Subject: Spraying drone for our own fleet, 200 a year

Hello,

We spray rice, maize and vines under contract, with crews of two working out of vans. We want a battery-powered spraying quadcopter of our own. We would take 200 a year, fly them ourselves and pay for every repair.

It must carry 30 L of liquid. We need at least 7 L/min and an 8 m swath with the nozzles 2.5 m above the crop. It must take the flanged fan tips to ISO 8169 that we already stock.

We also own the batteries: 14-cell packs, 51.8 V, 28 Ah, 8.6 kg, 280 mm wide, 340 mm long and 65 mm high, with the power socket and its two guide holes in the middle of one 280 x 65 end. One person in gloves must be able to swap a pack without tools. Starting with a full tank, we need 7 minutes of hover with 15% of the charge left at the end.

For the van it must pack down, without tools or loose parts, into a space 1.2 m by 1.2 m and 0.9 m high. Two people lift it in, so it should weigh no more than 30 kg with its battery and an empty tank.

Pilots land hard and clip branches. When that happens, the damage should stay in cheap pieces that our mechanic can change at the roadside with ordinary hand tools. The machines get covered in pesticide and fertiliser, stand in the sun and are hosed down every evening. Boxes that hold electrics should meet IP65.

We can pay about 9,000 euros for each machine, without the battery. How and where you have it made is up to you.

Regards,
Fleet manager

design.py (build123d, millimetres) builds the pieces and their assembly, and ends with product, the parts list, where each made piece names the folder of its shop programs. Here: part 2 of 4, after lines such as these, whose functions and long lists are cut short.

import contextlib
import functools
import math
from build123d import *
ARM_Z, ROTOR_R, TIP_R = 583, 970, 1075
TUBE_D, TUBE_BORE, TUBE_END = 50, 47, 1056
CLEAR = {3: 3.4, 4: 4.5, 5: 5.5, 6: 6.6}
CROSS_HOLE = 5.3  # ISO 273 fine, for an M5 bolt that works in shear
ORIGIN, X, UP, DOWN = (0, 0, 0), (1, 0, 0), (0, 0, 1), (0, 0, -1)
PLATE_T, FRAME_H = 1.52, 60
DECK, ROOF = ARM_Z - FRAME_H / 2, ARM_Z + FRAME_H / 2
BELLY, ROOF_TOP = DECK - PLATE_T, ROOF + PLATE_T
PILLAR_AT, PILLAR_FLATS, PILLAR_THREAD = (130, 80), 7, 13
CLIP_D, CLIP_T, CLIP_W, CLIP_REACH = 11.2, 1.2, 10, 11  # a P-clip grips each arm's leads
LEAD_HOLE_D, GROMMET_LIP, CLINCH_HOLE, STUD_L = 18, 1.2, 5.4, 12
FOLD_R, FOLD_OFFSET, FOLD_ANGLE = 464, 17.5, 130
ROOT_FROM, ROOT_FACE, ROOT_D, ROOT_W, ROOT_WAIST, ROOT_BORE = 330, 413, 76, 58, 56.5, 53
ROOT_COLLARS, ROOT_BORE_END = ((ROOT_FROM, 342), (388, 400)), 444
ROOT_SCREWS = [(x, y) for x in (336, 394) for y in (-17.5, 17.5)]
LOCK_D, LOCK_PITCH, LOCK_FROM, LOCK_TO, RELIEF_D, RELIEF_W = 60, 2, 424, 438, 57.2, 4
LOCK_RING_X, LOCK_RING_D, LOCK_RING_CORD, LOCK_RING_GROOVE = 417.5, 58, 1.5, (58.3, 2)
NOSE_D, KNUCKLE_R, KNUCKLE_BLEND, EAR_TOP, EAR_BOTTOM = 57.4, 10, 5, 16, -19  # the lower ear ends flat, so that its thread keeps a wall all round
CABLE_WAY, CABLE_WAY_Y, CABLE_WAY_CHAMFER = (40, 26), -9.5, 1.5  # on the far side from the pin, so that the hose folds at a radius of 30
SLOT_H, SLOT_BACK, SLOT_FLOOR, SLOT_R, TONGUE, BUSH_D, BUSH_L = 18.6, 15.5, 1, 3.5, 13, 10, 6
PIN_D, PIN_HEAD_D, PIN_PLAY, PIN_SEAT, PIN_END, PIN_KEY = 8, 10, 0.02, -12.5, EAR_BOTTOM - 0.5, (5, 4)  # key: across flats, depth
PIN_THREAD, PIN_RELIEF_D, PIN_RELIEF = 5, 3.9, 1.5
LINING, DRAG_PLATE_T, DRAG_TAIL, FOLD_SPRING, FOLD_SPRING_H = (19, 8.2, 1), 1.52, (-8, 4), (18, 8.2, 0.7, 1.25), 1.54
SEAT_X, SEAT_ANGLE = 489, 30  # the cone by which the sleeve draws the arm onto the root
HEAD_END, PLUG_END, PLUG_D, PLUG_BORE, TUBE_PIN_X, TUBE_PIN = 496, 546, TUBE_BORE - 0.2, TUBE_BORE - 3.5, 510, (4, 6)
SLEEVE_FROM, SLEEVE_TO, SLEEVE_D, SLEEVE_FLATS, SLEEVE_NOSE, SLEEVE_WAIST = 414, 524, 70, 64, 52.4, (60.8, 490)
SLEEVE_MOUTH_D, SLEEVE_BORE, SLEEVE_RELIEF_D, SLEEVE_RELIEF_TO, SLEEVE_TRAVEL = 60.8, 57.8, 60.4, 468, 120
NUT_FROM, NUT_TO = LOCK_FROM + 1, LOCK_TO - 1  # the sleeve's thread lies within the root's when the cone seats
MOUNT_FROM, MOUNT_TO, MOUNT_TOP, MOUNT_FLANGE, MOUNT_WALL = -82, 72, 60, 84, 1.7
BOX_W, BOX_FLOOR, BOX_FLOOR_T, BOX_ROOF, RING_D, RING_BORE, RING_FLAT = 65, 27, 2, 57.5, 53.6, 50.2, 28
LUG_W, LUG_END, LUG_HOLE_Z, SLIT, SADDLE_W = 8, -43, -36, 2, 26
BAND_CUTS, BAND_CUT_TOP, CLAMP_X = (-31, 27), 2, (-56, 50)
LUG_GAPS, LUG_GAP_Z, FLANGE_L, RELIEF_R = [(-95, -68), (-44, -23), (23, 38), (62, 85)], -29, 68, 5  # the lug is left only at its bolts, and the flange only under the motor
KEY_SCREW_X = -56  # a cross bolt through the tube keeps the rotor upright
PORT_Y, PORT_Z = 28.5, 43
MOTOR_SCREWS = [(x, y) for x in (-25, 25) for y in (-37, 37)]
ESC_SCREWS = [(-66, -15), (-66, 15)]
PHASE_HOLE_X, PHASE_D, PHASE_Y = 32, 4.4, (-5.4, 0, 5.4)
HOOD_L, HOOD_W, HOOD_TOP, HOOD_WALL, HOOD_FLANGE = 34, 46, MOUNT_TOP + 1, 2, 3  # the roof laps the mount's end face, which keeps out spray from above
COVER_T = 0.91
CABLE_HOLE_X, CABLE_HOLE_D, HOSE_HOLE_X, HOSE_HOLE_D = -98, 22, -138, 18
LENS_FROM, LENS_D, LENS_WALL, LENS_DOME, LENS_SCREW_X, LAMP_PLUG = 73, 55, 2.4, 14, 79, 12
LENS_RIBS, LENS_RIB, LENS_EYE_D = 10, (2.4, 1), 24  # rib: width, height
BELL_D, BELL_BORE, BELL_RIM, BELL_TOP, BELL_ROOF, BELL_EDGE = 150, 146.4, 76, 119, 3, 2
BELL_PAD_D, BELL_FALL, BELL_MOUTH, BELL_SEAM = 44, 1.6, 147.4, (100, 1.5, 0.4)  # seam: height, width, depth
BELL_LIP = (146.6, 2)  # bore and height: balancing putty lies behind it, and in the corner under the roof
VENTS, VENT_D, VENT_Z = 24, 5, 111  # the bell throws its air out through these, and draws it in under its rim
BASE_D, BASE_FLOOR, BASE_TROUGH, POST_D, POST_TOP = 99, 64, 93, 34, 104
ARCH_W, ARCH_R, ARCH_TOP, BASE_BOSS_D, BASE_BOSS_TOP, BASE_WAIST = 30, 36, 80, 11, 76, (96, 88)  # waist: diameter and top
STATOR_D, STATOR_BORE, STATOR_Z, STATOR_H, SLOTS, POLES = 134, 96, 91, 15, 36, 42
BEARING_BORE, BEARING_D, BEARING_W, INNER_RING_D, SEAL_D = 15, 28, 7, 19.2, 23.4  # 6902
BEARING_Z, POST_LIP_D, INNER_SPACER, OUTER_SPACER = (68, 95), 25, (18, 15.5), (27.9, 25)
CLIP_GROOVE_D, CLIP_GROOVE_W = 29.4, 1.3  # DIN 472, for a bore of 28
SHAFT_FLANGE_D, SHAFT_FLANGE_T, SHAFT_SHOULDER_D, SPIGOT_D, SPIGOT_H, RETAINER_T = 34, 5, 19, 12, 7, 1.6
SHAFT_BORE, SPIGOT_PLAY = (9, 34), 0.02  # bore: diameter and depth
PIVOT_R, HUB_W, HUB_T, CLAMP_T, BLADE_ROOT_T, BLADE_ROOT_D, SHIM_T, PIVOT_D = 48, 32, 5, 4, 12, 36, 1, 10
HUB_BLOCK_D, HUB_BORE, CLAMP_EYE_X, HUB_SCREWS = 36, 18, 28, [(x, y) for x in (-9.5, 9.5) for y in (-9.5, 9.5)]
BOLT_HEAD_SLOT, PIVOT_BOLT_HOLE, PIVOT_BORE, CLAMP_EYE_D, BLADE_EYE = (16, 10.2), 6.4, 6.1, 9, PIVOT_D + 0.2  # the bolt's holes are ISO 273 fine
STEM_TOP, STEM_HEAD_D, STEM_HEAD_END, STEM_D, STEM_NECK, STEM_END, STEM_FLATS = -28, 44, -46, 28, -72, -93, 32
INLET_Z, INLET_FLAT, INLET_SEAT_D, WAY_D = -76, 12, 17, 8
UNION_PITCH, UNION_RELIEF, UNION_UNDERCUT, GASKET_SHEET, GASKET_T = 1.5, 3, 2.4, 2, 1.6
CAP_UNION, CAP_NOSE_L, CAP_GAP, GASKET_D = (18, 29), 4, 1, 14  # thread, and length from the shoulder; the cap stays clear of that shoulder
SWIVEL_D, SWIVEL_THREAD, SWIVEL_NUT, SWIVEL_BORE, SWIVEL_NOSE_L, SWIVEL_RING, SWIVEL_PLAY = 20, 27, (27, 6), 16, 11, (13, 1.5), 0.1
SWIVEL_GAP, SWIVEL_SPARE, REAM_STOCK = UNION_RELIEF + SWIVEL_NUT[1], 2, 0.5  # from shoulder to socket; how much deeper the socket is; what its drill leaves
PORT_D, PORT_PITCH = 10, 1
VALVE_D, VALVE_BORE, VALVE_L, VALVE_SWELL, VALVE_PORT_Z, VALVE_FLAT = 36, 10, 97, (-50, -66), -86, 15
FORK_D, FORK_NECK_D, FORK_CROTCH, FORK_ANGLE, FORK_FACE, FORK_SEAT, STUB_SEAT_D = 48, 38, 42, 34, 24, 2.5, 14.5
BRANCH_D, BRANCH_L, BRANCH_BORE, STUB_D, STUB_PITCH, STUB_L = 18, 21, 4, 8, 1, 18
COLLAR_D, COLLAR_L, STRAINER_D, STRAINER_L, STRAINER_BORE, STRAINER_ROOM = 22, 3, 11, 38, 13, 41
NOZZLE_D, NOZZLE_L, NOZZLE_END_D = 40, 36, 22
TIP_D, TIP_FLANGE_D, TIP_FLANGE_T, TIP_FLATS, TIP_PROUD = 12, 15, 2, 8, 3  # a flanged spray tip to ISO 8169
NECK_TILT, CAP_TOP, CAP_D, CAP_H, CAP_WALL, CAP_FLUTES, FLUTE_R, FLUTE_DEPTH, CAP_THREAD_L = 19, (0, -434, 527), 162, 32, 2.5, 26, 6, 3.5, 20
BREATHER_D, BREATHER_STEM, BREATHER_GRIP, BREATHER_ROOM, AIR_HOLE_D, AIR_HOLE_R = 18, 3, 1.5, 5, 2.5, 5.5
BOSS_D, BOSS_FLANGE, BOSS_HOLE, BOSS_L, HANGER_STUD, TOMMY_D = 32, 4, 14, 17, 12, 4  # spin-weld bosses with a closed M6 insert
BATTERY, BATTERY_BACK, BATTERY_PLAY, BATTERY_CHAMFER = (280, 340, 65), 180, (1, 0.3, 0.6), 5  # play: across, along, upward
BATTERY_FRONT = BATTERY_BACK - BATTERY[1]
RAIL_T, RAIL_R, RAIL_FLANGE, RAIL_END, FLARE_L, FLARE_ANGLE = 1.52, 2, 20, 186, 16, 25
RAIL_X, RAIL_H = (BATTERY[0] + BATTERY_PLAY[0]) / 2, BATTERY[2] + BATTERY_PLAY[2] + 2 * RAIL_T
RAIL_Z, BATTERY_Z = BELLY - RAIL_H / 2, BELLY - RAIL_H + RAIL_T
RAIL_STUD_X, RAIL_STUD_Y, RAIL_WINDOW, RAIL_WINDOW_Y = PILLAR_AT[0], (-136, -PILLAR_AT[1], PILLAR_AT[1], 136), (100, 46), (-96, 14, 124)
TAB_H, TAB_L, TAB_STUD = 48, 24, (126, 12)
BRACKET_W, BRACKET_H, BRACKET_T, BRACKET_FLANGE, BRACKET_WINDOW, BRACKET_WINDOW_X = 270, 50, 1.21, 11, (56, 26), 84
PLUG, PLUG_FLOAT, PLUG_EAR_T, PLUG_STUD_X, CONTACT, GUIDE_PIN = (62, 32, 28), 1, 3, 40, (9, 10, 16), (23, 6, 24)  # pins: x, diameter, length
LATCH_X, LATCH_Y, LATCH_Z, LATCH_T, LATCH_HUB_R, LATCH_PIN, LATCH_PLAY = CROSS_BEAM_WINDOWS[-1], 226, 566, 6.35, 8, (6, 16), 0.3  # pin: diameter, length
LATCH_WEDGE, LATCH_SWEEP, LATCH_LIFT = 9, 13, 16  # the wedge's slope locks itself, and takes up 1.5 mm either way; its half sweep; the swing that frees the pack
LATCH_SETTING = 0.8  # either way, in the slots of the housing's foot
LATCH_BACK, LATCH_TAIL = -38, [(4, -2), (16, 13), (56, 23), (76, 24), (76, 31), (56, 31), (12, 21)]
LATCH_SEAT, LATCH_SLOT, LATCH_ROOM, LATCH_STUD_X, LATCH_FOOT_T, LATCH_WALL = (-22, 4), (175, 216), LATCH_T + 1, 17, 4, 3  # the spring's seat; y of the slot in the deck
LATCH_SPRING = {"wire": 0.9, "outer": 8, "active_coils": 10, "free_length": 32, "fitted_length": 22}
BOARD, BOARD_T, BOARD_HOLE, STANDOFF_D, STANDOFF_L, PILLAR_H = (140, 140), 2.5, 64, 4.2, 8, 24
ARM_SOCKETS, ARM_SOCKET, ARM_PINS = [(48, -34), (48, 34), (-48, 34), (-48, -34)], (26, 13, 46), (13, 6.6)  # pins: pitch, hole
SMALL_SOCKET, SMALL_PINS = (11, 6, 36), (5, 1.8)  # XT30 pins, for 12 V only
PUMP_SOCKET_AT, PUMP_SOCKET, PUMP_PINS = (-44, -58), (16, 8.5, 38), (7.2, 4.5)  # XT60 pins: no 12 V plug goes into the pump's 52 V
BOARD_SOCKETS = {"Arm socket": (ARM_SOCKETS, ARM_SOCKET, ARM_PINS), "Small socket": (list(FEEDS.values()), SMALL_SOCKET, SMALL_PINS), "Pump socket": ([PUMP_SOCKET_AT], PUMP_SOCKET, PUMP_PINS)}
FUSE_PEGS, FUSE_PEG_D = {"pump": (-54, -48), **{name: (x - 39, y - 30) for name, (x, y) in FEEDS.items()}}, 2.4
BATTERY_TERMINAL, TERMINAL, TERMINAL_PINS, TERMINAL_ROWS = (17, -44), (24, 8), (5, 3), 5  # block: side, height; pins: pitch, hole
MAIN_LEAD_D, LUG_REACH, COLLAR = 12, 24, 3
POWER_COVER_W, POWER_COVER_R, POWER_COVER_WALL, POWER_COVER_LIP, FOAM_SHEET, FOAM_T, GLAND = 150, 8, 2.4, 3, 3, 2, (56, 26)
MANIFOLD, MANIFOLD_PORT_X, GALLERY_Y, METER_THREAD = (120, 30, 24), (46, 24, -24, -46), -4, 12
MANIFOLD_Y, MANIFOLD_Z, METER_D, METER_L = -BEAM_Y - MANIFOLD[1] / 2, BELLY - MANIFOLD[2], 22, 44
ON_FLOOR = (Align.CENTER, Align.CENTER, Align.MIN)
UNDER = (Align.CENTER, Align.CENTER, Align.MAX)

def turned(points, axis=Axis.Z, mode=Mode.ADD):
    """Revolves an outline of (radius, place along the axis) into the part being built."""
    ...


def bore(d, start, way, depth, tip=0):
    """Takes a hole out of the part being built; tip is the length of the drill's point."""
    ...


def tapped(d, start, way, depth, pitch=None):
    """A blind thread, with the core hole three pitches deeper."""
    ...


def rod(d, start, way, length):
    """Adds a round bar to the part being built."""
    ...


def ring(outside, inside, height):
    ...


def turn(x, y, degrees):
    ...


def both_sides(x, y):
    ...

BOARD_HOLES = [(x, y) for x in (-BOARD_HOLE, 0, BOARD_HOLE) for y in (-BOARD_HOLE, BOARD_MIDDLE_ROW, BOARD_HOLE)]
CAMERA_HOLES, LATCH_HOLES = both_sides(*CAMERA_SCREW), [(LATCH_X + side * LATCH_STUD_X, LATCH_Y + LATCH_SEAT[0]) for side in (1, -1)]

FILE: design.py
# ---- Arm fold

def knuckle_waste(side, with_eye):
    """What is milled off one half of the hinge, seen along the pin. side: -1 for the root, 1 for the arm. Each half is bevelled by half the fold."""
    half = math.radians(FOLD_ANGLE / 2)
    reach = 80
    with BuildSketch() as kept:
        Polygon(*[(0, -reach), (side * reach * math.sin(half), -reach), (side * reach * math.sin(half), reach * math.cos(half)), (0, 0)][::side], align=None)
        Circle(KNUCKLE_R + (0 if with_eye else 0.3), mode=Mode.ADD if with_eye else Mode.SUBTRACT)
        fillet(kept.vertices().filter_by(lambda v: math.hypot(v.X, v.Y) < KNUCKLE_R + 1 and (abs(v.X) < 0.01 or side * v.X > 0 < v.Y)), KNUCKLE_BLEND)
    with BuildSketch() as waste:
        with Locations((side * 5, -17)):
            Rectangle(70, 90)
        add(kept.sketch, mode=Mode.SUBTRACT)
    return Pos(FOLD_R, FOLD_OFFSET) * waste.sketch


def cable_way(side, depth):
    """The way for hose and leads through one half of the hinge, chamfered at the butt face. side: as above."""
    face = Plane((FOLD_R, CABLE_WAY_Y, 0), UP, (side, 0, 0))
    with BuildPart() as way:
        for x, wider in ((-0.4, CABLE_WAY_CHAMFER + 0.4), (CABLE_WAY_CHAMFER, 0), (depth, 0)):
            with BuildSketch(face.offset(x)):
                SlotOverall(*[size + 2 * wider for size in CABLE_WAY])
        loft(ruled=True)
    return way.part


def root_outline():
    """The turned blank: radius, and place along the arm."""
    (a, b), (c, d) = ROOT_COLLARS
    big, waist, nose, crest, relief = ROOT_D / 2, ROOT_WAIST / 2, NOSE_D / 2, LOCK_D / 2, RELIEF_D / 2
    floor, near, far = LOCK_RING_GROOVE[0] / 2, LOCK_RING_X - LOCK_RING_GROOVE[1] / 2, LOCK_RING_X + LOCK_RING_GROOVE[1] / 2
    return [(nose, FOLD_R + KNUCKLE_R + 0.5), (nose, LOCK_TO), (crest, LOCK_TO - crest + nose), (crest, LOCK_FROM), (relief, LOCK_FROM), (relief, LOCK_FROM - RELIEF_W),
            (crest, LOCK_FROM - RELIEF_W), (crest, far), (floor, far), (floor, near), (crest, near), (crest, ROOT_FACE), (waist, ROOT_FACE), (waist, d), (big, d), (big, c), (waist, c), (waist, b), (big, b), (big, a)]


TONGUE_LOW = LINING[2] - SLOT_H / 2
TONGUE_TOP = TONGUE_LOW + TONGUE
DRAG_PLATE_Z = TONGUE_TOP + LINING[2]
PIN_SHOULDER = DRAG_PLATE_Z + DRAG_PLATE_T + FOLD_SPRING_H


def make_arm_root():
    outline = root_outline()
    with BuildPart() as root:
        turned([(0, outline[0][1]), *outline, (ROOT_BORE / 2, ROOT_FROM), (ROOT_BORE / 2, ROOT_BORE_END), (0, ROOT_BORE_END)], Axis.X)
        for a, b in ROOT_COLLARS:
            with Locations(*[((a + b) / 2, y, z) for y, z in ((0, FRAME_H), (0, -FRAME_H), (ROOT_W / 2 + FRAME_H / 2, 0), (-ROOT_W / 2 - FRAME_H / 2, 0))]):
                Box(b - a, FRAME_H, FRAME_H, mode=Mode.SUBTRACT)
        extrude(knuckle_waste(-1, True), FRAME_H, both=True, mode=Mode.SUBTRACT)
        for z, way in ((EAR_TOP, UP), (EAR_BOTTOM, DOWN)):
            extrude(Pos(Z=z) * knuckle_waste(-1, False), FRAME_H, way, mode=Mode.SUBTRACT)
        for up in (1, -1):
            for x, y in ROOT_SCREWS:
                bore(5, (x, y, up * FRAME_H / 2), (0, 0, -up), 19)
        with BuildSketch(Plane.XZ.offset(-SLOT_FLOOR)):
            with Locations((FOLD_R, 0)):
                RectangleRounded(2 * SLOT_BACK, SLOT_H, SLOT_R)
        extrude(amount=-ROOT_W, mode=Mode.SUBTRACT)
        add(cable_way(-1, FOLD_R - ROOT_BORE_END), mode=Mode.SUBTRACT)
        for d, low in ((PIN_HEAD_D, 0), (PIN_D, PIN_SEAT), (PIN_THREAD, EAR_BOTTOM)):
            bore(d, (FOLD_R, FOLD_OFFSET, EAR_TOP), DOWN, EAR_TOP - low)
    return root.part


def on_seat(r):
    """The point of the seat's cone at a radius."""
    return r, SEAT_X + (NOSE_D / 2 - r) / math.tan(math.radians(SEAT_ANGLE))


def knuckle_outline():
    plug, tube = PLUG_D / 2, TUBE_D / 2
    return [(plug - 0.5, PLUG_END), (plug, PLUG_END - 0.5), (plug, HEAD_END), (tube, HEAD_END), on_seat(tube), on_seat(NOSE_D / 2), (NOSE_D / 2, FOLD_R - KNUCKLE_R - 0.5)]


KNUCKLE_FLOOR, TUBE_PIN_HOLE = FOLD_R + 15, TUBE_PIN[0] + 0.03
TUBE_PINS = [((TUBE_PIN_X, side * TUBE_D / 2, 0), (0, -side, 0)) for side in (1, -1)]  # clock the tube while its bond cures, and back the bond up


def make_arm_knuckle():
    outline = knuckle_outline()
    with BuildPart() as knuckle:
        turned([(PLUG_BORE / 2, PLUG_END), *outline, (0, outline[-1][1]), (0, KNUCKLE_FLOOR), (PLUG_BORE / 2, KNUCKLE_FLOOR)], Axis.X)
        extrude(knuckle_waste(1, True), FRAME_H, both=True, mode=Mode.SUBTRACT)
        for z, way in ((TONGUE_TOP, UP), (TONGUE_LOW, DOWN)):
            extrude(Pos(Z=z) * knuckle_waste(1, False), FRAME_H, way, mode=Mode.SUBTRACT)
        add(cable_way(1, KNUCKLE_FLOOR + 1 - FOLD_R), mode=Mode.SUBTRACT)
        bore(BUSH_D, (FOLD_R, FOLD_OFFSET, TONGUE_LOW), UP, TONGUE)
        for at, way in TUBE_PINS:
            bore(TUBE_PIN_HOLE, at, way, TUBE_PIN[1])
    return knuckle.part


def pin_outline():
    shank, head, crest, neck = (PIN_D - PIN_PLAY) / 2, (PIN_HEAD_D - PIN_PLAY) / 2, PIN_THREAD / 2, PIN_RELIEF_D / 2
    return [(neck, PIN_END), (crest, PIN_END + crest - neck), (crest, PIN_SEAT - PIN_RELIEF), (neck, PIN_SEAT - PIN_RELIEF), (neck, PIN_SEAT), (shank - 0.3, PIN_SEAT), (shank, PIN_SEAT + 0.8),
            (shank, PIN_SHOULDER), (head, PIN_SHOULDER), (head, EAR_TOP)]


PIN_KEY_HOLE = 5.2


def make_hinge_pin():
    """Slips into both ears, f7 in H8. Screwed home on its lower shoulder, with medium threadlocker, it presses the disc springs with its upper one."""
    with BuildPart() as pin:
        turned([(0, PIN_END), *pin_outline(), (0, EAR_TOP)])
        bore(PIN_KEY_HOLE, (0, 0, EAR_TOP), DOWN, PIN_KEY[1] + 0.5, tip=0.3 * PIN_KEY_HOLE)
        hexagon(PIN_KEY[0], EAR_TOP - PIN_KEY[1], PIN_KEY[1], Mode.SUBTRACT)
    return pin.part


def make_drag_plate():
    """Its tail lies against the back of the root's slot, so that it can't turn with the arm."""
    with BuildPart() as plate:
        with BuildSketch():
            Circle(LINING[0] / 2)
            with Locations((0, DRAG_TAIL[0])):
                Rectangle(SLOT_BACK - 0.5, DRAG_TAIL[1] - DRAG_TAIL[0], align=(Align.MAX, Align.MIN))
            Circle(PIN_D / 2 + 0.15, mode=Mode.SUBTRACT)
        extrude(amount=DRAG_PLATE_T)
    return plate.part


SLEEVE_OUTSIDE = [(SLEEVE_D / 2 - 0.5, SLEEVE_FROM), (SLEEVE_D / 2, SLEEVE_FROM + 0.5), (SLEEVE_WAIST[0] / 2, SLEEVE_WAIST[1]), (SLEEVE_NOSE / 2, SLEEVE_TO)]
SLEEVE_MOUTH = [(SLEEVE_MOUTH_D / 2 + 0.4, SLEEVE_FROM), (SLEEVE_MOUTH_D / 2, SLEEVE_FROM + 1.5), (SLEEVE_MOUTH_D / 2, NUT_FROM)]
SLEEVE_THROAT = [on_seat(SLEEVE_BORE / 2), on_seat(TUBE_D / 2 + 0.2), (TUBE_D / 2 + 0.2, SLEEVE_TO)]


def make_lock_sleeve():
    """A union nut: it screws onto the root, and its cone draws the two butt faces together without play. The hand grips its four flats. Thread, cone and O-ring are greased."""
    groove, end = SLEEVE_RELIEF_D / 2, SLEEVE_RELIEF_TO
    with BuildPart() as sleeve:
        turned([*SLEEVE_OUTSIDE[::-1], *SLEEVE_MOUTH, (LOCK_D / 2, NUT_FROM), (LOCK_D / 2, NUT_TO), (groove, NUT_TO), (groove, end), (SLEEVE_BORE / 2, end), *SLEEVE_THROAT], Axis.X)
        Box(2 * SLEEVE_TO, SLEEVE_FLATS, SLEEVE_FLATS, mode=Mode.INTERSECT)
    return sleeve.part


TUBE_HOLES = [((ROTOR_R + CABLE_HOLE_X, 0, TUBE_D / 2), (0, 0, -1), CABLE_HOLE_D), ((ROTOR_R + HOSE_HOLE_X, 0, -TUBE_D / 2), (0, 0, 1), HOSE_HOLE_D),
              *[((ROTOR_R + x, side * TUBE_D / 2, 0), (0, -side, 0), d) for x, d in ((KEY_SCREW_X, CROSS_HOLE), (LENS_SCREW_X, CLEAR[3])) for side in (1, -1)]]


def make_arm_tube():
    with BuildPart() as tube:
        turned([(TUBE_BORE / 2, HEAD_END), (TUBE_D / 2, HEAD_END), (TUBE_D / 2, TUBE_END), (TUBE_BORE / 2, TUBE_END)], Axis.X)
        for at, way, d in TUBE_HOLES + [(*pin, TUBE_PIN_HOLE) for pin in TUBE_PINS]:
            bore(d, at, way, 10)
    return tube.part


# ---- Motor mount: one extrusion is tube clamp, speed controller's housing and motor seat

def mount_section():
    """As extruded; the slit is sawn afterwards."""
    with BuildSketch() as section:
        for width, low, high in ((MOUNT_FLANGE, BOX_ROOF, MOUNT_TOP), (BOX_W, BOX_FLOOR, MOUNT_TOP), (SADDLE_W, 20, BOX_FLOOR), (LUG_W, LUG_END, -20)):
            with Locations((0, (low + high) / 2)):
                Rectangle(width, high - low)
        with Locations((0, BOX_FLOOR)):
            Rectangle(SADDLE_W - 2 * BOX_FLOOR_T, 16, mode=Mode.SUBTRACT)
        Circle(RING_D / 2)
        Rectangle(2 * RING_FLAT, 11)
        with Locations((0, (BOX_FLOOR + BOX_FLOOR_T + BOX_ROOF) / 2)):
            RectangleRounded(BOX_W - 2 * MOUNT_WALL, BOX_ROOF - BOX_FLOOR - BOX_FLOOR_T, 2, mode=Mode.SUBTRACT)
        with Locations((-PORT_Y, PORT_Z), (PORT_Y, PORT_Z)):
            Circle(3.4)
        Circle(RING_BORE / 2, mode=Mode.SUBTRACT)
    return section.sketch


def lug_gaps():
    """x along the arm, y up."""
    with BuildSketch() as gaps:
        for start, end in LUG_GAPS:
            with Locations((start, LUG_GAP_Z)):
                RectangleRounded(end - start, 26, RELIEF_R, align=(Align.MIN, Align.MAX))
    return gaps.sketch


def flange_reliefs():
    length, width = 60, 22
    with BuildSketch() as reliefs:
        with GridLocations(FLANGE_L + length, BOX_W + 1 + width, 2, 2):
            RectangleRounded(length, width, RELIEF_R)
    return reliefs.sketch


def make_motor_mount():
    with BuildPart() as mount:
        extrude(Plane.YZ.offset(MOUNT_FROM) * mount_section(), MOUNT_TO - MOUNT_FROM, (1, 0, 0))
        extrude(Plane.XZ * lug_gaps(), LUG_W, both=True, mode=Mode.SUBTRACT)
        extrude(Pos(Z=BOX_ROOF) * flange_reliefs(), MOUNT_TOP - BOX_ROOF, UP, mode=Mode.SUBTRACT)
        with Locations((0, 0, LUG_END)):
            Box(-2 * MOUNT_FROM, SLIT, -LUG_END, mode=Mode.SUBTRACT)
        with Locations(*[(x, 0, BAND_CUT_TOP) for x in BAND_CUTS]):
            Box(SLIT, BOX_W, 60, align=UNDER, mode=Mode.SUBTRACT)
        for x, y, d in [(PHASE_HOLE_X, 0, LEAD_HOLE_D), *[(x, y, CLEAR[4]) for x, y in MOTOR_SCREWS], *[(x, y, CLEAR[3]) for x, y in ESC_SCREWS]]:
            bore(d, (x, y, MOUNT_TOP), (0, 0, -1), MOUNT_TOP - BOX_ROOF)
        for x, z, d in [(KEY_SCREW_X, 0, CROSS_HOLE), *[(x, LUG_HOLE_Z, CLEAR[4]) for x in (*CLAMP_X, 0)]]:
            bore(d, (x, -BOX_W, z), (0, 1, 0), 2 * BOX_W)
        for y in (-PORT_Y, PORT_Y):
            tapped(3, (MOUNT_FROM, y, PORT_Z), (1, 0, 0), 8)
            tapped(3, (MOUNT_TO, y, PORT_Z), (-1, 0, 0), 8)
    return mount.part


HOOD_PLANE = Plane((MOUNT_FROM, 0, 0), (0, -1, 0), (-1, 0, 0))


def hood_body(wall=0.0):
    """The hood over the cables' way from tube to speed controller; z runs inboard from the mount's end. With wall: the room inside."""
    low = 13
    with BuildPart() as body:
        with BuildSketch():
            with Locations((0, (HOOD_TOP - wall + low - 3 * wall) / 2)):
                Rectangle(HOOD_W - 2 * wall, HOOD_TOP - wall - low + 3 * wall)
        extrude(amount=HOOD_L - wall, taper=1)
        fillet([e for e in body.edges() if e.center().Z > 1 and e.center().Y > low + 2], 5 - wall)
        if not wall:
            with BuildSketch():
                with Locations((0, (BOX_FLOOR + MOUNT_TOP) / 2)):
                    Rectangle(BOX_W, MOUNT_TOP - BOX_FLOOR)
            extrude(amount=HOOD_FLANGE, taper=1)
    return body.part


def make_cable_hood():
    with BuildPart() as hood:
        add(hood_body())
        add(hood_body(HOOD_WALL), mode=Mode.SUBTRACT)
        Cone(TUBE_D / 2 + 0.8, TUBE_D / 2 + 0.2, HOOD_L, align=ON_FLOOR, mode=Mode.SUBTRACT)
        for x in (-PORT_Y, PORT_Y):
            bore(CLEAR[3], (x, PORT_Z, 0), (0, 0, 1), HOOD_FLANGE)
    return hood.part


def make_end_cover():
    with BuildPart() as cover:
        with BuildSketch():
            with Locations((0, (BOX_FLOOR + 1 + MOUNT_TOP) / 2)):
                RectangleRounded(BOX_W + 2, MOUNT_TOP - BOX_FLOOR - 1, 2)
            with Locations((0, BOX_FLOOR)):
                Rectangle(SADDLE_W, 10)
            Circle(RING_BORE / 2 + 0.2, mode=Mode.SUBTRACT)
            with Locations((-PORT_Y, PORT_Z), (PORT_Y, PORT_Z)):
                Circle(CLEAR[3] / 2, mode=Mode.SUBTRACT)
        extrude(amount=COVER_T)
    return cover.part


LENS_L = TIP_R - ROTOR_R - LENS_FROM


def lens_body(wall=0.0):
    with BuildPart() as body:
        with BuildSketch():
            Circle(LENS_D / 2 + 0.2 - wall)
        extrude(amount=LENS_L - wall, taper=0.7)
        fillet(body.edges().sort_by(Axis.Z)[-1], LENS_DOME - wall)
    return body.part


def ribbed_lens():
    """Ribs run along its side, and die away over the dome round a plain eye."""
    (width, high), r = LENS_RIB, LENS_D / 2 + 0.2
    with BuildPart() as ribs:
        with BuildSketch():
            Circle(r + high)
        extrude(amount=LENS_L - 0.2, taper=0.7)
        fillet(ribs.edges().sort_by(Axis.Z)[-1], LENS_DOME - high)
        with BuildSketch():
            with PolarLocations(LENS_EYE_D / 2, LENS_RIBS, 180 / LENS_RIBS):
                Rectangle(r, width, align=(Align.MIN, Align.CENTER))
        extrude(amount=LENS_L, taper=0.7, mode=Mode.INTERSECT)
        add(lens_body())
    return ribs.part


def make_lamp_lens():
    with BuildPart() as lens:
        add(ribbed_lens())
        add(lens_body(LENS_WALL), mode=Mode.SUBTRACT)
        bore(CLEAR[3], (-LENS_D, 0, LENS_SCREW_X - LENS_FROM), (1, 0, 0), 2 * LENS_D)
    return lens.part


# ---- Motor

BEARING_TOP = BEARING_Z[1] + BEARING_W
BELL_UNDER = BELL_TOP - BELL_ROOF
SHAFT_END = BEARING_Z[0] + 0.2


def base_trough():
    """The bottom of the ring-shaped pocket between post and stator seat, with a boss for each mounting screw."""
    with BuildSketch() as trough:
        Circle(BASE_TROUGH / 2 - 0.2)
        with Locations(*MOTOR_SCREWS):
            Circle(BASE_BOSS_D / 2, mode=Mode.SUBTRACT)
        fillet(trough.vertices().filter_by(lambda v: abs(v.Y) > 1), 5)
        Circle(POST_D / 2, mode=Mode.SUBTRACT)
    return trough.sketch


def base_arches():
    """Air and the phase leads pass through four arches, and spray drains out of them."""
    with BuildSketch() as arches:
        with PolarLocations(ARCH_R + 10, 4):
            SlotCenterToCenter(20, ARCH_W)
    return arches.sketch


def make_motor_base():
    seat, clip = BEARING_D / 2 - 0.005, BEARING_Z[0] - CLIP_GROOVE_W
    with BuildPart() as base:
        turned([(seat + 0.5, MOUNT_TOP), (BASE_D / 2, MOUNT_TOP), (BASE_D / 2, STATOR_Z), (STATOR_BORE / 2 - 0.03, STATOR_Z), (STATOR_BORE / 2 - 0.03, POST_TOP - 0.5),
                (STATOR_BORE / 2 - 0.53, POST_TOP), (POST_LIP_D / 2, POST_TOP), (POST_LIP_D / 2, BEARING_TOP), (seat, BEARING_TOP), (seat, BEARING_Z[0]), (CLIP_GROOVE_D / 2, BEARING_Z[0]),
                (CLIP_GROOVE_D / 2, clip), (seat, clip), (seat, MOUNT_TOP + 0.5)])
        add(Pos(Z=ARCH_TOP) * ring(BASE_D + 2, BASE_WAIST[0], BASE_WAIST[1] - ARCH_TOP), mode=Mode.SUBTRACT)
        add(Pos(Z=BASE_BOSS_TOP) * ring(BASE_TROUGH, POST_D, POST_TOP), mode=Mode.SUBTRACT)
        extrude(Pos(Z=BASE_FLOOR) * base_trough(), BASE_BOSS_TOP - BASE_FLOOR, UP, mode=Mode.SUBTRACT)
        extrude(Pos(Z=MOUNT_TOP) * base_arches(), ARCH_TOP - MOUNT_TOP, UP, mode=Mode.SUBTRACT)
        for x, y in MOTOR_SCREWS:
            tapped(4, (x, y, MOUNT_TOP), (0, 0, 1), 11)
    return base.part


def bolt_head_slots():
    """Keep the heads of the blades' bolts from turning."""
    with BuildSketch() as slots:
        with PolarLocations(PIVOT_R, 2):
            SlotOverall(*BOLT_HEAD_SLOT)
    return slots.sketch


MAGNET_SEAT = STATOR_Z + STATOR_H + 1
BELL_OUTSIDE = [(BELL_PAD_D / 2, BELL_TOP), (BELL_D / 2 - BELL_EDGE, BELL_TOP - BELL_FALL), (BELL_D / 2, BELL_TOP - BELL_FALL - BELL_EDGE)]
BELL_INSIDE = [(BELL_LIP[0] / 2, BELL_RIM), (BELL_LIP[0] / 2, STATOR_Z - 2), (BELL_BORE / 2, STATOR_Z - 1), (BELL_BORE / 2, MAGNET_SEAT), (BELL_BORE / 2 - 0.5, MAGNET_SEAT),
               (BELL_BORE / 2 - 0.5, BELL_UNDER - 1), (BELL_BORE / 2 - 1.5, BELL_UNDER)]
PUTTY_GROOVE = BELL_RIM + BELL_LIP[1], STATOR_Z - 3
BELL_VENTS = [((*turn(BELL_D / 2, 0, 360 * k / VENTS), VENT_Z), (*turn(-1, 0, 360 * k / VENTS), 0)) for k in range(VENTS)]


def make_motor_bell():
    """Its roof is shut, and falls toward the rim. With magnets and shaft in it, it is balanced in two planes to 10 g mm."""
    with BuildPart() as bell:
        turned([(SPIGOT_D / 2, BELL_TOP), *BELL_OUTSIDE, (BELL_D / 2, BELL_RIM), *BELL_INSIDE, (SPIGOT_D / 2, BELL_UNDER)])
        add(Pos(Z=BELL_SEAM[0]) * ring(BELL_D + 2, BELL_D - 2 * BELL_SEAM[2], BELL_SEAM[1]), mode=Mode.SUBTRACT)
        bore(BELL_MOUTH, (0, 0, PUTTY_GROOVE[0]), UP, PUTTY_GROOVE[1] - PUTTY_GROOVE[0])
        extrude(Pos(Z=BELL_UNDER) * bolt_head_slots(), BELL_ROOF, UP, mode=Mode.SUBTRACT)
        for at, way in BELL_VENTS:
            bore(VENT_D, at, way, 4)
        for x, y in HUB_SCREWS:
            bore(CLEAR[4], (x, y, BELL_UNDER), UP, BELL_ROOF)
    return bell.part

def shaft_outline():
    """The spigot is pressed into the bell; above that it centres the hub."""
    journal, spigot, pilot, flange, top = BEARING_BORE / 2 + 0.003, SPIGOT_D / 2 + 0.012, (SPIGOT_D - SPIGOT_PLAY) / 2, BELL_UNDER - SHAFT_FLANGE_T, BELL_UNDER + SPIGOT_H
    return [(journal - 0.5, SHAFT_END), (journal, SHAFT_END + 0.5), (journal, BEARING_TOP), (SHAFT_SHOULDER_D / 2, BEARING_TOP), (SHAFT_SHOULDER_D / 2, flange),
            (SHAFT_FLANGE_D / 2, flange), (SHAFT_FLANGE_D / 2, BELL_UNDER), (spigot, BELL_UNDER), (spigot, BELL_TOP - 0.5), (pilot, BELL_TOP), (pilot, top - 0.5), (pilot - 0.5, top)]


def make_motor_shaft():
    outline = shaft_outline()
    with BuildPart() as shaft:
        turned([(0, SHAFT_END), *outline, (0, outline[-1][1])])
        tapped(6, (0, 0, SHAFT_END), (0, 0, 1), 12)
        bore(SHAFT_BORE[0], (0, 0, outline[-1][1]), DOWN, SHAFT_BORE[1], tip=0.3 * SHAFT_BORE[0])
        for x, y in HUB_SCREWS:
            bore(4, (x, y, BELL_UNDER), (0, 0, -1), SHAFT_FLANGE_T)
    return shaft.part


BEARING_GAP = BEARING_Z[1] - BEARING_Z[0] - BEARING_W


def make_inner_spacer():
    return ring(*INNER_SPACER, BEARING_GAP)


def make_outer_spacer():
    return ring(*OUTER_SPACER, BEARING_GAP)


# ---- Lance. Its two swivels seal on O-rings at any angle: the fork is turned square to the line of flight, and the lock nuts are drawn tight.
# A cap clamps its tip's flange hard on the branch's end, and so squeezes the gasket in the recess there by 20%; while it is tightened, a spanner on the tip's flats sets the fan.

SWIVEL_L, SWIVEL_DEPTH = SWIVEL_GAP + SWIVEL_THREAD + SWIVEL_NOSE_L, SWIVEL_THREAD + SWIVEL_NOSE_L + SWIVEL_SPARE
SWIVEL_GROOVE = SWIVEL_BORE - 1.6 * SWIVEL_RING[1], 2, SWIVEL_L - 3  # diameter, width, and its middle from the shoulder


def swivel_nose(z):
    """The male half below a shoulder at z: radius and height, from the shoulder to the end."""
    r, neck, nose, (floor, width, middle) = SWIVEL_D / 2, (SWIVEL_D - UNION_UNDERCUT) / 2, (SWIVEL_BORE - SWIVEL_PLAY) / 2, SWIVEL_GROOVE
    run_out, near, far = SWIVEL_L - SWIVEL_NOSE_L, middle - width / 2, middle + width / 2
    return [(radius, z - down) for radius, down in ((neck, 0), (neck, UNION_RELIEF), (r, UNION_RELIEF), (r, run_out - r + nose), (nose, run_out), (nose, near), (floor / 2, near),
                                                    (floor / 2, far), (nose, far), (nose, SWIVEL_L - 0.5), (nose - 0.5, SWIVEL_L))]


def swivel_socket():
    """The female half, with its mouth at z = 0. The drill's point leads the O-ring into the smooth bore."""
    bore(SWIVEL_D, ORIGIN, DOWN, SWIVEL_THREAD)
    bore(SWIVEL_D - UNION_PITCH, ORIGIN, DOWN, SWIVEL_THREAD + SWIVEL_SPARE, tip=0.3 * (SWIVEL_D - UNION_PITCH))
    bore(SWIVEL_BORE - REAM_STOCK, ORIGIN, DOWN, SWIVEL_DEPTH)
    bore(SWIVEL_BORE, ORIGIN, DOWN, SWIVEL_DEPTH - REAM_STOCK)


def stem_outline():
    return [(STEM_HEAD_D / 2, STEM_TOP), (STEM_HEAD_D / 2, STEM_HEAD_END), (STEM_D / 2, STEM_NECK), (STEM_D / 2, STEM_END), *swivel_nose(STEM_END)]


def make_lance_stem():
    outline = stem_outline()
    with BuildPart() as stem:
        turned([(0, STEM_TOP), *outline, (0, outline[-1][1])])
        bore(WAY_D, (0, 0, outline[-1][1]), (0, 0, 1), INLET_Z + 4 - outline[-1][1], tip=0.3 * WAY_D)
        with Locations((0, 0, LUG_END)):
            Box(STEM_HEAD_D, LUG_W + 0.1, 20, align=ON_FLOOR, mode=Mode.SUBTRACT)
        with Locations(*[(0, side * (STEM_FLATS / 2 + 5), LUG_END) for side in (1, -1)]):
            Box(STEM_HEAD_D, 10, 20, align=ON_FLOOR, mode=Mode.SUBTRACT)
        bore(CLEAR[4], (0, -STEM_HEAD_D, LUG_HOLE_Z), (0, 1, 0), 2 * STEM_HEAD_D)
        bore(INLET_SEAT_D, (-INLET_FLAT, 0, INLET_Z), (-1, 0, 0), 5)
        bore(PORT_D - PORT_PITCH, (-INLET_FLAT, 0, INLET_Z), (1, 0, 0), INLET_FLAT)
        bore(PORT_D, (-INLET_FLAT, 0, INLET_Z), (1, 0, 0), 9)
    return stem.part


def valve_outline():
    return [(STEM_D / 2, 0), (STEM_D / 2, VALVE_SWELL[0]), (VALVE_D / 2, VALVE_SWELL[1]), (VALVE_D / 2, -VALVE_L + 2), (VALVE_D / 2 - 2, -VALVE_L), *swivel_nose(-VALVE_L)]


def make_valve_body():
    outline = valve_outline()
    with BuildPart() as body:
        turned([(VALVE_BORE / 2, 0), *outline, (VALVE_BORE / 2, outline[-1][1])])
        swivel_socket()
        bore(INLET_SEAT_D, (VALVE_FLAT, 0, VALVE_PORT_Z), X, 5)
        bore(PORT_D - PORT_PITCH, (VALVE_FLAT, 0, VALVE_PORT_Z), (-1, 0, 0), VALVE_FLAT)
        bore(PORT_D, (VALVE_FLAT, 0, VALVE_PORT_Z), (-1, 0, 0), 9)
    return body.part


def fork_way(side):
    return Vector(side * math.sin(math.radians(FORK_ANGLE)), 0, -math.cos(math.radians(FORK_ANGLE)))


def fork_outline():
    slope = math.tan(math.radians(FORK_ANGLE))
    apex = -FORK_CROTCH - (FORK_FACE + FORK_SEAT) / math.cos(math.radians(FORK_ANGLE))
    return [(FORK_NECK_D / 2 - 1, 0), (FORK_NECK_D / 2, -1), (FORK_NECK_D / 2, -12), (FORK_D / 2, -26), (FORK_D / 2, apex + slope * FORK_D / 2), (3, apex + slope * 3)]


def make_nozzle_fork():
    outline = fork_outline()
    with BuildPart() as fork:
        turned([(0, 0), *outline, (0, outline[-1][1])])
        swivel_socket()
        bore(WAY_D, (0, 0, 0), (0, 0, -1), FORK_CROTCH + 3, tip=0.3 * WAY_D)
        for side in (1, -1):
            face = Vector(0, 0, -FORK_CROTCH) + fork_way(side) * FORK_FACE
            bore(BRANCH_D + 0.5, face, fork_way(side), 5)
            bore(STUB_SEAT_D, face, -fork_way(side), GASKET_T)
            tapped(STUB_D, face, -fork_way(side), STUB_L + 1, STUB_PITCH)
    return fork.part


def branch_outline():
    r, root, (d, length) = STUB_D / 2, STUB_D / 2 - 0.7, CAP_UNION
    nose, relief, end = (d - UNION_UNDERCUT) / 2, -BRANCH_L - UNION_RELIEF, -BRANCH_L - length
    return [(root, STUB_L), (r, STUB_L - 0.7), (r, 2), (root, 2), (root, 0), (BRANCH_D / 2, 0), (BRANCH_D / 2, COLLAR_L - BRANCH_L), (COLLAR_D / 2, COLLAR_L - BRANCH_L), (COLLAR_D / 2, -BRANCH_L),
            (nose, -BRANCH_L), (nose, relief), (d / 2, relief), (d / 2, end + CAP_NOSE_L + UNION_UNDERCUT / 2), (nose, end + CAP_NOSE_L), (nose, end)]


def make_nozzle_branch():
    """Its bore leaves a millimetre all round the strainer's screen."""
    outline = branch_outline()
    with BuildPart() as branch:
        turned([(BRANCH_BORE / 2, STUB_L), *outline, (BRANCH_BORE / 2, outline[-1][1])])
        bore(STRAINER_BORE, (0, 0, outline[-1][1]), UP, STRAINER_ROOM, tip=0.18 * STRAINER_BORE)
        bore(GASKET_D, (0, 0, outline[-1][1]), UP, GASKET_T)
    return branch.part


def nozzle_outline():
    r = NOZZLE_D / 2
    return [(r - 3, 0), (r, -3), (r, -NOZZLE_L / 2), (r - 3, -NOZZLE_L * 0.78), (NOZZLE_END_D / 2, -NOZZLE_L)]


TIP_SEAT, TIP_HOLE = CAP_UNION[1] - CAP_GAP, TIP_D + 0.5


def make_nozzle_cap():
    d, length = CAP_UNION
    with BuildPart() as cap:
        turned([(TIP_HOLE / 2, 0), *nozzle_outline(), (TIP_HOLE / 2, -NOZZLE_L)])
        bore(d, ORIGIN, DOWN, length - UNION_RELIEF)
        bore(d - UNION_PITCH, ORIGIN, DOWN, TIP_SEAT + TIP_FLANGE_T)
    return cap.part


MANIFOLD_PORTS = [((x, MANIFOLD[1] / 2, MANIFOLD[2] / 2), (0, 1, 0)) for x in MANIFOLD_PORT_X]
MANIFOLD_INLET = ((MANIFOLD[0] / 2, GALLERY_Y, MANIFOLD[2] / 2), X)
MANIFOLD_WAYS = [(*MANIFOLD_INLET, METER_THREAD, MANIFOLD[0] / 2 + MANIFOLD_PORT_X[0] + 2), *[(*port, PORT_D, MANIFOLD[1] / 2 - GALLERY_Y - 2) for port in MANIFOLD_PORTS]]
MANIFOLD_HOLES, MANIFOLD_PLACE = [(x, y - MANIFOLD_Y) for x, y in CAMERA_HOLES], Pos(0, MANIFOLD_Y, MANIFOLD_Z)


def make_manifold():
    """The box under the camera. It shares the pump's flow among the four arms, and keeps every hose joint below the deck."""
    with BuildPart() as manifold:
        Box(*MANIFOLD, align=ON_FLOOR)
        for at, way, d, depth in MANIFOLD_WAYS:
            bore(d - PORT_PITCH, at, -Vector(way), depth, tip=0.3 * (d - PORT_PITCH))
            bore(d, at, -Vector(way), 9)
        for x, y in MANIFOLD_HOLES:
            bore(CLEAR[4], (x, y, 0), UP, MANIFOLD[2])
    return manifold.part


# ---- Battery bay: two channels hold the pack within a millimetre, their front tabs stop it, and a sprung wedge drops behind it

def bent_strip(corners, thick):
    """The section of a sheet whose middle runs through corners, with the shop's bend radius."""
    with BuildSketch() as strip:
        with BuildLine():
            FilletPolyline(*corners, radius=RAIL_R + thick / 2)
            offset(amount=thick / 2, kind=Kind.INTERSECTION, closed=True)
        make_face()
        for end, before in ((corners[0], corners[1]), (corners[-1], corners[-2])):
            way = (Vector(end) - Vector(before)).normalized()
            with Locations(Vector(end) + way * thick):
                Rectangle(2 * thick, 2 * thick, math.degrees(math.atan2(way.Y, way.X)), mode=Mode.SUBTRACT)
    return strip.sketch


RAIL_FROM, FLARE_Y, RAMP_W = BATTERY_FRONT + RAIL_R + 3, RAIL_END + 3, 14
FLARE = FLARE_L * math.sin(math.radians(FLARE_ANGLE)), FLARE_Y + FLARE_L * math.cos(math.radians(FLARE_ANGLE))  # how far it opens, and y of its end
TAB_STUDS = [(x, RAIL_Z + z) for z in (-TAB_STUD[1], TAB_STUD[1]) for x, _ in both_sides(TAB_STUD[0], 0)]


def make_battery_rail():
    """The left one. x runs outward from the face that guides the pack, z from its middle. Web and ledge flare at the tail."""
    t, flange = RAIL_T, (RAIL_H - RAIL_T) / 2
    with BuildPart() as rail:
        channel = bent_strip([(-RAIL_FLANGE, -flange), (t / 2, -flange), (t / 2, flange), (-RAIL_FLANGE, flange)], t)
        extrude(Plane.XZ.offset(-RAIL_FROM) * channel, RAIL_END - RAIL_FROM, (0, 1, 0))
        extrude(bent_strip([(-TAB_L, BATTERY_FRONT - t / 2), (t / 2, BATTERY_FRONT - t / 2), (t / 2, FLARE_Y), (t / 2 + FLARE[0], FLARE[1])], t), TAB_H / 2, both=True)
        extrude(Plane.YZ.offset(-RAIL_FLANGE) * bent_strip([(RAIL_END - 10, -flange), (FLARE_Y, -flange), (FLARE[1], -flange - FLARE[0])], t), RAMP_W, X)
        with BuildSketch(Plane.YZ):
            with Locations(*[(y, 0) for y in RAIL_WINDOW_Y]):
                SlotOverall(*RAIL_WINDOW)
        extrude(amount=t, mode=Mode.SUBTRACT)
        for y in RAIL_STUD_Y:
            bore(4, (RAIL_STUD_X - RAIL_X, y, RAIL_H / 2), DOWN, t)
        for z in (-TAB_STUD[1], TAB_STUD[1]):
            bore(4, (TAB_STUD[0] - RAIL_X, BATTERY_FRONT, z), (0, -1, 0), t)
    return rail.part


def make_mirrored_battery_rail():
    with BuildPart() as rail:
        add(mirror(make_battery_rail(), Plane.YZ, mode=Mode.PRIVATE))
    return rail.part


def latch_nose(turned_by):
    """The point of the wedge that bears on the pack's top edge when the nose has dropped by an angle."""
    edge = Vector(BATTERY_BACK - LATCH_Y, BATTERY_Z + BATTERY[2] - LATCH_Z)
    return edge.rotate(Axis.Z, -turned_by) * (1 + math.radians(turned_by) * math.tan(math.radians(LATCH_WEDGE)))


def make_battery_latch():
    """The entering pack lifts it by its underside. A thumb frees it with 8 N on its tail, outside the canopy and 25 mm above the pack's way.
    With no pack in front of it, it lies on the end of its slot; a tail that is down shows a pack that isn't home."""
    top, middle, tip = (latch_nose(angle) for angle in (LATCH_SWEEP, 0, -LATCH_SWEEP))
    with BuildPart() as latch:
        with BuildSketch() as side:
            with BuildLine():
                ThreePointArc(top, middle, tip)
                Polyline(tip, (0, -4), *LATCH_TAIL, (-2, LATCH_HUB_R), (LATCH_BACK, LATCH_HUB_R), top)
            make_face()
            fillet(side.vertices().filter_by(lambda v: abs(v.X) > 10), 1.5)
            Circle(LATCH_HUB_R)
            Circle((LATCH_PIN[0] + LATCH_PLAY) / 2, mode=Mode.SUBTRACT)
            with Locations(LATCH_SEAT):
                Rectangle(LATCH_SPRING["outer"] + 1, LATCH_HUB_R, align=(Align.CENTER, Align.MIN), mode=Mode.SUBTRACT)
        extrude(amount=LATCH_T)
    return latch.part


LATCH_HOUSING_W, LATCH_ROOF = LATCH_PIN[1] - 0.2, LATCH_SEAT[1] + LATCH_SPRING["fitted_length"]


def make_latch_housing():
    """Two cheeks on a foot, in the latch's axes. The bridge between them seats the spring, and stops the latch."""
    along, deck, coil, half = LATCH_SEAT[0], DECK - LATCH_Z, LATCH_SPRING["outer"], 9
    with BuildPart() as housing:
        with BuildSketch():
            Polygon((along - half, deck), (along + half, deck), (3, -7.4), (6.5, 4.6), (along + half, LATCH_ROOF + LATCH_WALL), (along - half, LATCH_ROOF + LATCH_WALL), align=None)
            Circle(LATCH_HUB_R)
            Circle((LATCH_PIN[0] + LATCH_PLAY) / 2, mode=Mode.SUBTRACT)
        extrude(amount=LATCH_HOUSING_W / 2, both=True)
        with BuildSketch(Plane((along, deck, 0), UP, (0, 1, 0))):
            SlotCenterToCenter(2 * LATCH_STUD_X, 2 * half)
            with Locations(*both_sides(LATCH_STUD_X, 0)):
                SlotCenterToCenter(2 * LATCH_SETTING, CLEAR[4], rotation=90, mode=Mode.SUBTRACT)
        extrude(amount=LATCH_FOOT_T)
        with BuildSketch():
            with Locations(Rot(0, 0, -LATCH_LIFT) * Pos(0, LATCH_HUB_R)):
                Rectangle(-2 * LATCH_BACK, 2 * LATCH_ROOF, align=(Align.CENTER, Align.MAX))
            with Locations((along + half, 0)):
                Rectangle(-2 * along, 3 * LATCH_ROOF, align=(Align.MIN, Align.CENTER))
        extrude(amount=LATCH_ROOM / 2, both=True, mode=Mode.SUBTRACT)
        with BuildSketch(Plane((along + 1, LATCH_ROOF, 0), X, (0, -1, 0))):
            SlotOverall(coil + 3, coil + 1)
        extrude(amount=LATCH_ROOF - deck, mode=Mode.SUBTRACT)
        rod(coil - 2 * LATCH_SPRING["wire"] - 0.6, (along, LATCH_ROOF, 0), (0, -1, 0), 5)
    return housing.part


def make_latch_spring():
    return ring(LATCH_SPRING["outer"], LATCH_SPRING["outer"] - 2 * LATCH_SPRING["wire"], LATCH_SPRING["fitted_length"])


PLUG_Z = BATTERY_Z + BATTERY[2] / 2


def bracket_openings():
    """x across the aircraft, y up from the bracket's middle."""
    with BuildSketch() as openings:
        with Locations((0, PLUG_Z - RAIL_Z)):
            RectangleRounded(PLUG[0] + 2 * PLUG_FLOAT, PLUG[2] + 2 * PLUG_FLOAT, 5)
            with Locations(*both_sides(PLUG_STUD_X, 0)):
                Circle(2)
        with Locations(*both_sides(BRACKET_WINDOW_X, 0)):
            SlotOverall(*BRACKET_WINDOW)
        with Locations(*[(x, z - RAIL_Z) for x, z in TAB_STUDS]):
            Circle(CLEAR[4] / 2)
    return openings.sketch


def make_plug_bracket():
    """A channel between the rails' tabs. y = 0 is the face that lies on them, z = 0 its middle."""
    t, flange = BRACKET_T, (BRACKET_H - BRACKET_T) / 2
    with BuildPart() as bracket:
        extrude(Plane.YZ * bent_strip([(-BRACKET_FLANGE, -flange), (-t / 2, -flange), (-t / 2, flange), (-BRACKET_FLANGE, flange)], t), BRACKET_W / 2, both=True)
        extrude(Plane.XZ * bracket_openings(), t, (0, -1, 0), mode=Mode.SUBTRACT)
    return bracket.part


# ---- Power box: the deck is its floor, and the sockets' collars are sealed to its cover, so that every plug is reached from above

BOARD_TOP = BELLY + STANDOFF_L + BOARD_T
POWER_COVER_Z, MAIN_LEAD_Z = DECK + FOAM_T, BOARD_TOP + TERMINAL[1] + 1
POWER_COVER_H = BOARD_TOP + PILLAR_H + POWER_COVER_WALL - POWER_COVER_Z
GLAND_H = MAIN_LEAD_Z + GLAND[1] / 2 - 3 - POWER_COVER_Z


def terminal_pins():
    return GridLocations(TERMINAL_PINS[0], TERMINAL_PINS[0], TERMINAL_ROWS, TERMINAL_ROWS)


def make_power_board():
    with BuildPart() as board:
        with BuildSketch():
            Rectangle(*BOARD)
            with Locations(*BOARD_HOLES):
                Circle(1.6, mode=Mode.SUBTRACT)
            with Locations(*FUSE_PEGS.values()):
                Circle(FUSE_PEG_D / 2, mode=Mode.SUBTRACT)
            for sockets, _, (pitch, hole) in BOARD_SOCKETS.values():
                with Locations(*sockets), GridLocations(pitch, 1, 2, 1):
                    Circle(hole / 2, mode=Mode.SUBTRACT)
            with Locations(*both_sides(*BATTERY_TERMINAL)), terminal_pins():
                Circle(TERMINAL_PINS[1] / 2, mode=Mode.SUBTRACT)
        extrude(amount=BOARD_T)
    return board.part


def cover_openings():
    with BuildSketch() as openings:
        for sockets, (length, width, _), _ in BOARD_SOCKETS.values():
            with Locations(*sockets):
                RectangleRounded(length + 1, width + 1, 1)
        with Locations(*BOARD_HOLES):
            Circle(CLEAR[3] / 2)
    return openings.sketch


def power_cover_body(wall=0.0):
    """z = 0 is its rim. With wall: the room inside."""
    with BuildPart() as body:
        with BuildSketch():
            RectangleRounded(POWER_COVER_W - 2 * wall, POWER_COVER_W - 2 * wall, POWER_COVER_R - wall)
        extrude(amount=POWER_COVER_H - wall, taper=1.5)
        fillet(body.faces().sort_by(Axis.Z)[-1].edges(), 3 - wall)
        if not wall:
            with BuildSketch():
                RectangleRounded(POWER_COVER_W + 2 * POWER_COVER_LIP, POWER_COVER_W + 2 * POWER_COVER_LIP, POWER_COVER_R + POWER_COVER_LIP)
            extrude(amount=2, taper=1.5)
            fillet(body.edges(Select.NEW).filter_by(lambda edge: edge.center().Z > 1), 0.8)
    return body.part


def gland_section(wider=0.0):
    """The arch in the cover's front wall, with y up from the rim."""
    with BuildSketch() as arch:
        Trapezoid(GLAND[0] + 2 * wider, GLAND_H + wider, 87, align=(Align.CENTER, Align.MIN))
        fillet(arch.vertices().group_by(Axis.Y)[-1], 7 + wider)
    return arch.sketch


def make_power_cover():
    """Clear, so that the fuses and the three feeds' lamps can be seen. Nine screws hold it flat on its seals."""
    with BuildPart() as cover:
        add(power_cover_body())
        add(power_cover_body(POWER_COVER_WALL), mode=Mode.SUBTRACT)
        extrude(Pos(Z=POWER_COVER_H) * cover_openings(), POWER_COVER_WALL, DOWN, mode=Mode.SUBTRACT)
        extrude(Plane.XZ * gland_section(), POWER_COVER_W, (0, -1, 0), mode=Mode.SUBTRACT)
    return cover.part


def make_cover_seal():
    """Under the cover's rim, squeezed by a third."""
    with BuildPart() as seal:
        with BuildSketch():
            for wider, mode in ((POWER_COVER_LIP - 1, Mode.ADD), (-4, Mode.SUBTRACT)):
                RectangleRounded(POWER_COVER_W + 2 * wider, POWER_COVER_W + 2 * wider, POWER_COVER_R + wider, mode=mode)
        extrude(amount=FOAM_SHEET)
    return seal.part


def socket_seal(length, width, _):
    """Stuck on a socket's collar; the cover squeezes it by a third."""
    with BuildPart() as seal:
        with BuildSketch():
            RectangleRounded(length + 2 * COLLAR, width + 2 * COLLAR, 1)
            RectangleRounded(length + 0.4, width + 0.4, 0.4, mode=Mode.SUBTRACT)
        extrude(amount=FOAM_SHEET)
    return seal.part


def make_arm_socket_seal():
    return socket_seal(*ARM_SOCKET)


def make_small_socket_seal():
    return socket_seal(*SMALL_SOCKET)


def make_pump_socket_seal():
    return socket_seal(*PUMP_SOCKET)


# ---- Bought parts

BUTTON_HEADS = {3: (5.7, 1.65, 2), 4: (7.6, 2.2, 2.5), 5: (9.5, 2.75, 3), 6: (10.5, 3.3, 4)}  # ISO 7380: across, high, key
CAP_HEADS = {4: (7, 4, 3), 5: (8.5, 5, 4)}  # ISO 4762
LOCK_NUTS = {4: (7, 3.2, 5), 5: (8, 4.7, 6.2), 6: (10, 5.2, 7)}  # ISO 10511: across flats, hexagon's height, whole height


def hexagon(flats, z, height, mode=Mode.ADD):
    corners = [(*turn(flats / math.sqrt(3), 0, 60 * k), z) for k in range(6)]
    extrude(Face(Wire.make_polygon(corners)), height, (0, 0, 1), mode=mode)


def make_screw(d, length, button=True):
    across, high, key = (BUTTON_HEADS if button else CAP_HEADS)[d]
    r, lead = across / 2, 0.12 * d
    head = [(r, 0), (r, 0.15 * high), (0.82 * r, 0.58 * high), (0.48 * r, high)] if button else [(r, 0), (r, 0.9 * high), (0.9 * r, high)]
    with BuildPart() as screw:
        turned([(0, -length), (d / 2 - lead, -length), (d / 2, lead - length), (d / 2, 0), *head, (0, high)])
        hexagon(key, 0.4 * high, high, Mode.SUBTRACT)
    return screw.part


def make_blade_bolt():
    with BuildPart() as screw:
        hexagon(10, 0, 4)
        turned([(0, 0), (5, 0), (6, 0.8), (6, 3.2), (5, 4), (0, 4)], mode=Mode.INTERSECT)
        turned([(0, -35), (2.4, -35), (3, -34.4), (3, 0), (0, 0)])
    return screw.part


def make_lock_nut(d):
    flats, hex_high, high = LOCK_NUTS[d]
    with BuildPart() as nut:
        hexagon(flats, 0, hex_high)
        Cylinder(0.47 * flats, high, align=ON_FLOOR)
        bore(d, (0, 0, 0), (0, 0, 1), high)
    return nut.part


def make_clinch_nut():
    with BuildPart() as nut:
        turned([(2, -0.9), (CLINCH_HOLE / 2, -0.9), (CLINCH_HOLE / 2, 0), (3.95, 0), (3.95, 2), (2, 2)])
    return nut.part


def make_tank_boss():
    """z = 0 is the tank's outside."""
    r, end = BOSS_HOLE / 2 - 0.05, BOSS_FLANGE - BOSS_L
    with BuildPart() as boss:
        turned([(3, BOSS_FLANGE), (BOSS_D / 2, BOSS_FLANGE), (BOSS_D / 2, 0), (r, 0), (r, end), (0, end), (0, end + 3), (3, end + 3)])
    return boss.part


def make_breather():
    """z = 0 is the cap's underside. The umbrella lets air in, the duckbill in its stem lets it out."""
    stem = BREATHER_STEM / 2
    with BuildPart() as valve:
        turned([(0.7, -2), (3, -1.8), (BREATHER_D / 2, -0.6), (BREATHER_D / 2, 0), (stem, 0), (stem, BREATHER_GRIP), (stem + 0.5, BREATHER_GRIP), (0.8, CAP_WALL), (0.2, CAP_WALL),
                (0.7, BREATHER_GRIP)])
    return valve.part


def make_tube_grommet(hole):
    """As it sits in the arm's wall; z runs out from the tube's axis."""
    with BuildPart() as grommet:
        Cylinder(hole / 2 + GROMMET_LIP, TUBE_D, align=ON_FLOOR)
        add(Rot(0, 90, 0) * Pos(Z=-hole) * ring(TUBE_D + 2 * GROMMET_LIP, TUBE_BORE - 2 * GROMMET_LIP, 2 * hole), mode=Mode.INTERSECT)
        add(Rot(0, 90, 0) * Pos(Z=-hole) * ring(TUBE_D, TUBE_BORE, 2 * hole) - Solid.make_cylinder(hole / 2, TUBE_D), mode=Mode.SUBTRACT)
        bore(hole - 2 * GROMMET_LIP, ORIGIN, UP, TUBE_D)
    return grommet.part


def make_phase_grommet():
    """Seals round the motor's three leads. z = 0 is the underside of the mount's roof."""
    neck, lip, roof = LEAD_HOLE_D / 2, LEAD_HOLE_D / 2 + GROMMET_LIP, MOUNT_TOP - BOX_ROOF
    with BuildPart() as grommet:
        turned([(0, -2), (lip, -2), (lip, 0), (neck, 0), (neck, roof), (lip, roof), (lip, roof + 2), (0, roof + 2)])
        for y in PHASE_Y:
            bore(PHASE_D, (0, y, -2), UP, roof + 4)
    return grommet.part


def make_lead_gland():
    """Fills the arch in the power cover, and seals round the main leads. z = 0 is the cover's rim."""
    with BuildPart() as gland:
        extrude(Plane.XZ.offset(BOARD[1] / 2 + 1) * gland_section(GROMMET_LIP), 6, (0, -1, 0))
        add(make_power_cover(), mode=Mode.SUBTRACT)
        for x, y in both_sides(*BATTERY_TERMINAL):
            bore(MAIN_LEAD_D, (x, y, MAIN_LEAD_Z - POWER_COVER_Z), (0, -1, 0), BOARD[1] / 2)
    return gland.part


def make_stud():
    with BuildPart() as stud:
        turned([(0, 0), (2, 0), (2, STUD_L - 0.5), (1.5, STUD_L), (0, STUD_L)])
    return stud.part


def make_pillar():
    with BuildPart() as pillar:
        hexagon(5, 0, PILLAR_H)
        rod(3, ORIGIN, DOWN, 6)
        bore(3, (0, 0, PILLAR_H), DOWN, 8)
    return pillar.part


def make_frame_pillar():
    with BuildPart() as pillar:
        hexagon(PILLAR_FLATS, 0, FRAME_H)
        bore(4, ORIGIN, UP, PILLAR_THREAD)
        bore(4, (0, 0, FRAME_H), DOWN, PILLAR_THREAD)
    return pillar.part


def make_lead_clip():
    """z runs along its screw, x along the leads."""
    r = CLIP_D / 2 + CLIP_T
    with BuildPart() as clip:
        with BuildSketch(Plane.YZ):
            with Locations((-CLIP_REACH, 0)):
                Rectangle(CLIP_REACH + CLIP_W / 2, 2 * CLIP_T, align=(Align.MIN, Align.MIN))
            with Locations((-CLIP_REACH, r)):
                Circle(r)
                Circle(CLIP_D / 2, mode=Mode.SUBTRACT)
        extrude(amount=CLIP_W / 2, both=True)
        bore(CLEAR[4], ORIGIN, UP, 2 * CLIP_T)
    return clip.part


def make_latch_screw():
    """Its nut is drawn tight on the shoulder, so that the housing isn't pinched."""
    (d, length), end = LATCH_PIN, LATCH_PIN[1] + 9.5
    with BuildPart() as screw:
        turned([(0, -end), (2, -end), (2.5, 0.5 - end), (2.5, -length), (d / 2, -length), (d / 2, 0), (5, 0), (5, 4), (4.5, 4.5), (0, 4.5)])
        hexagon(3, 2, 3, Mode.SUBTRACT)
    return screw.part
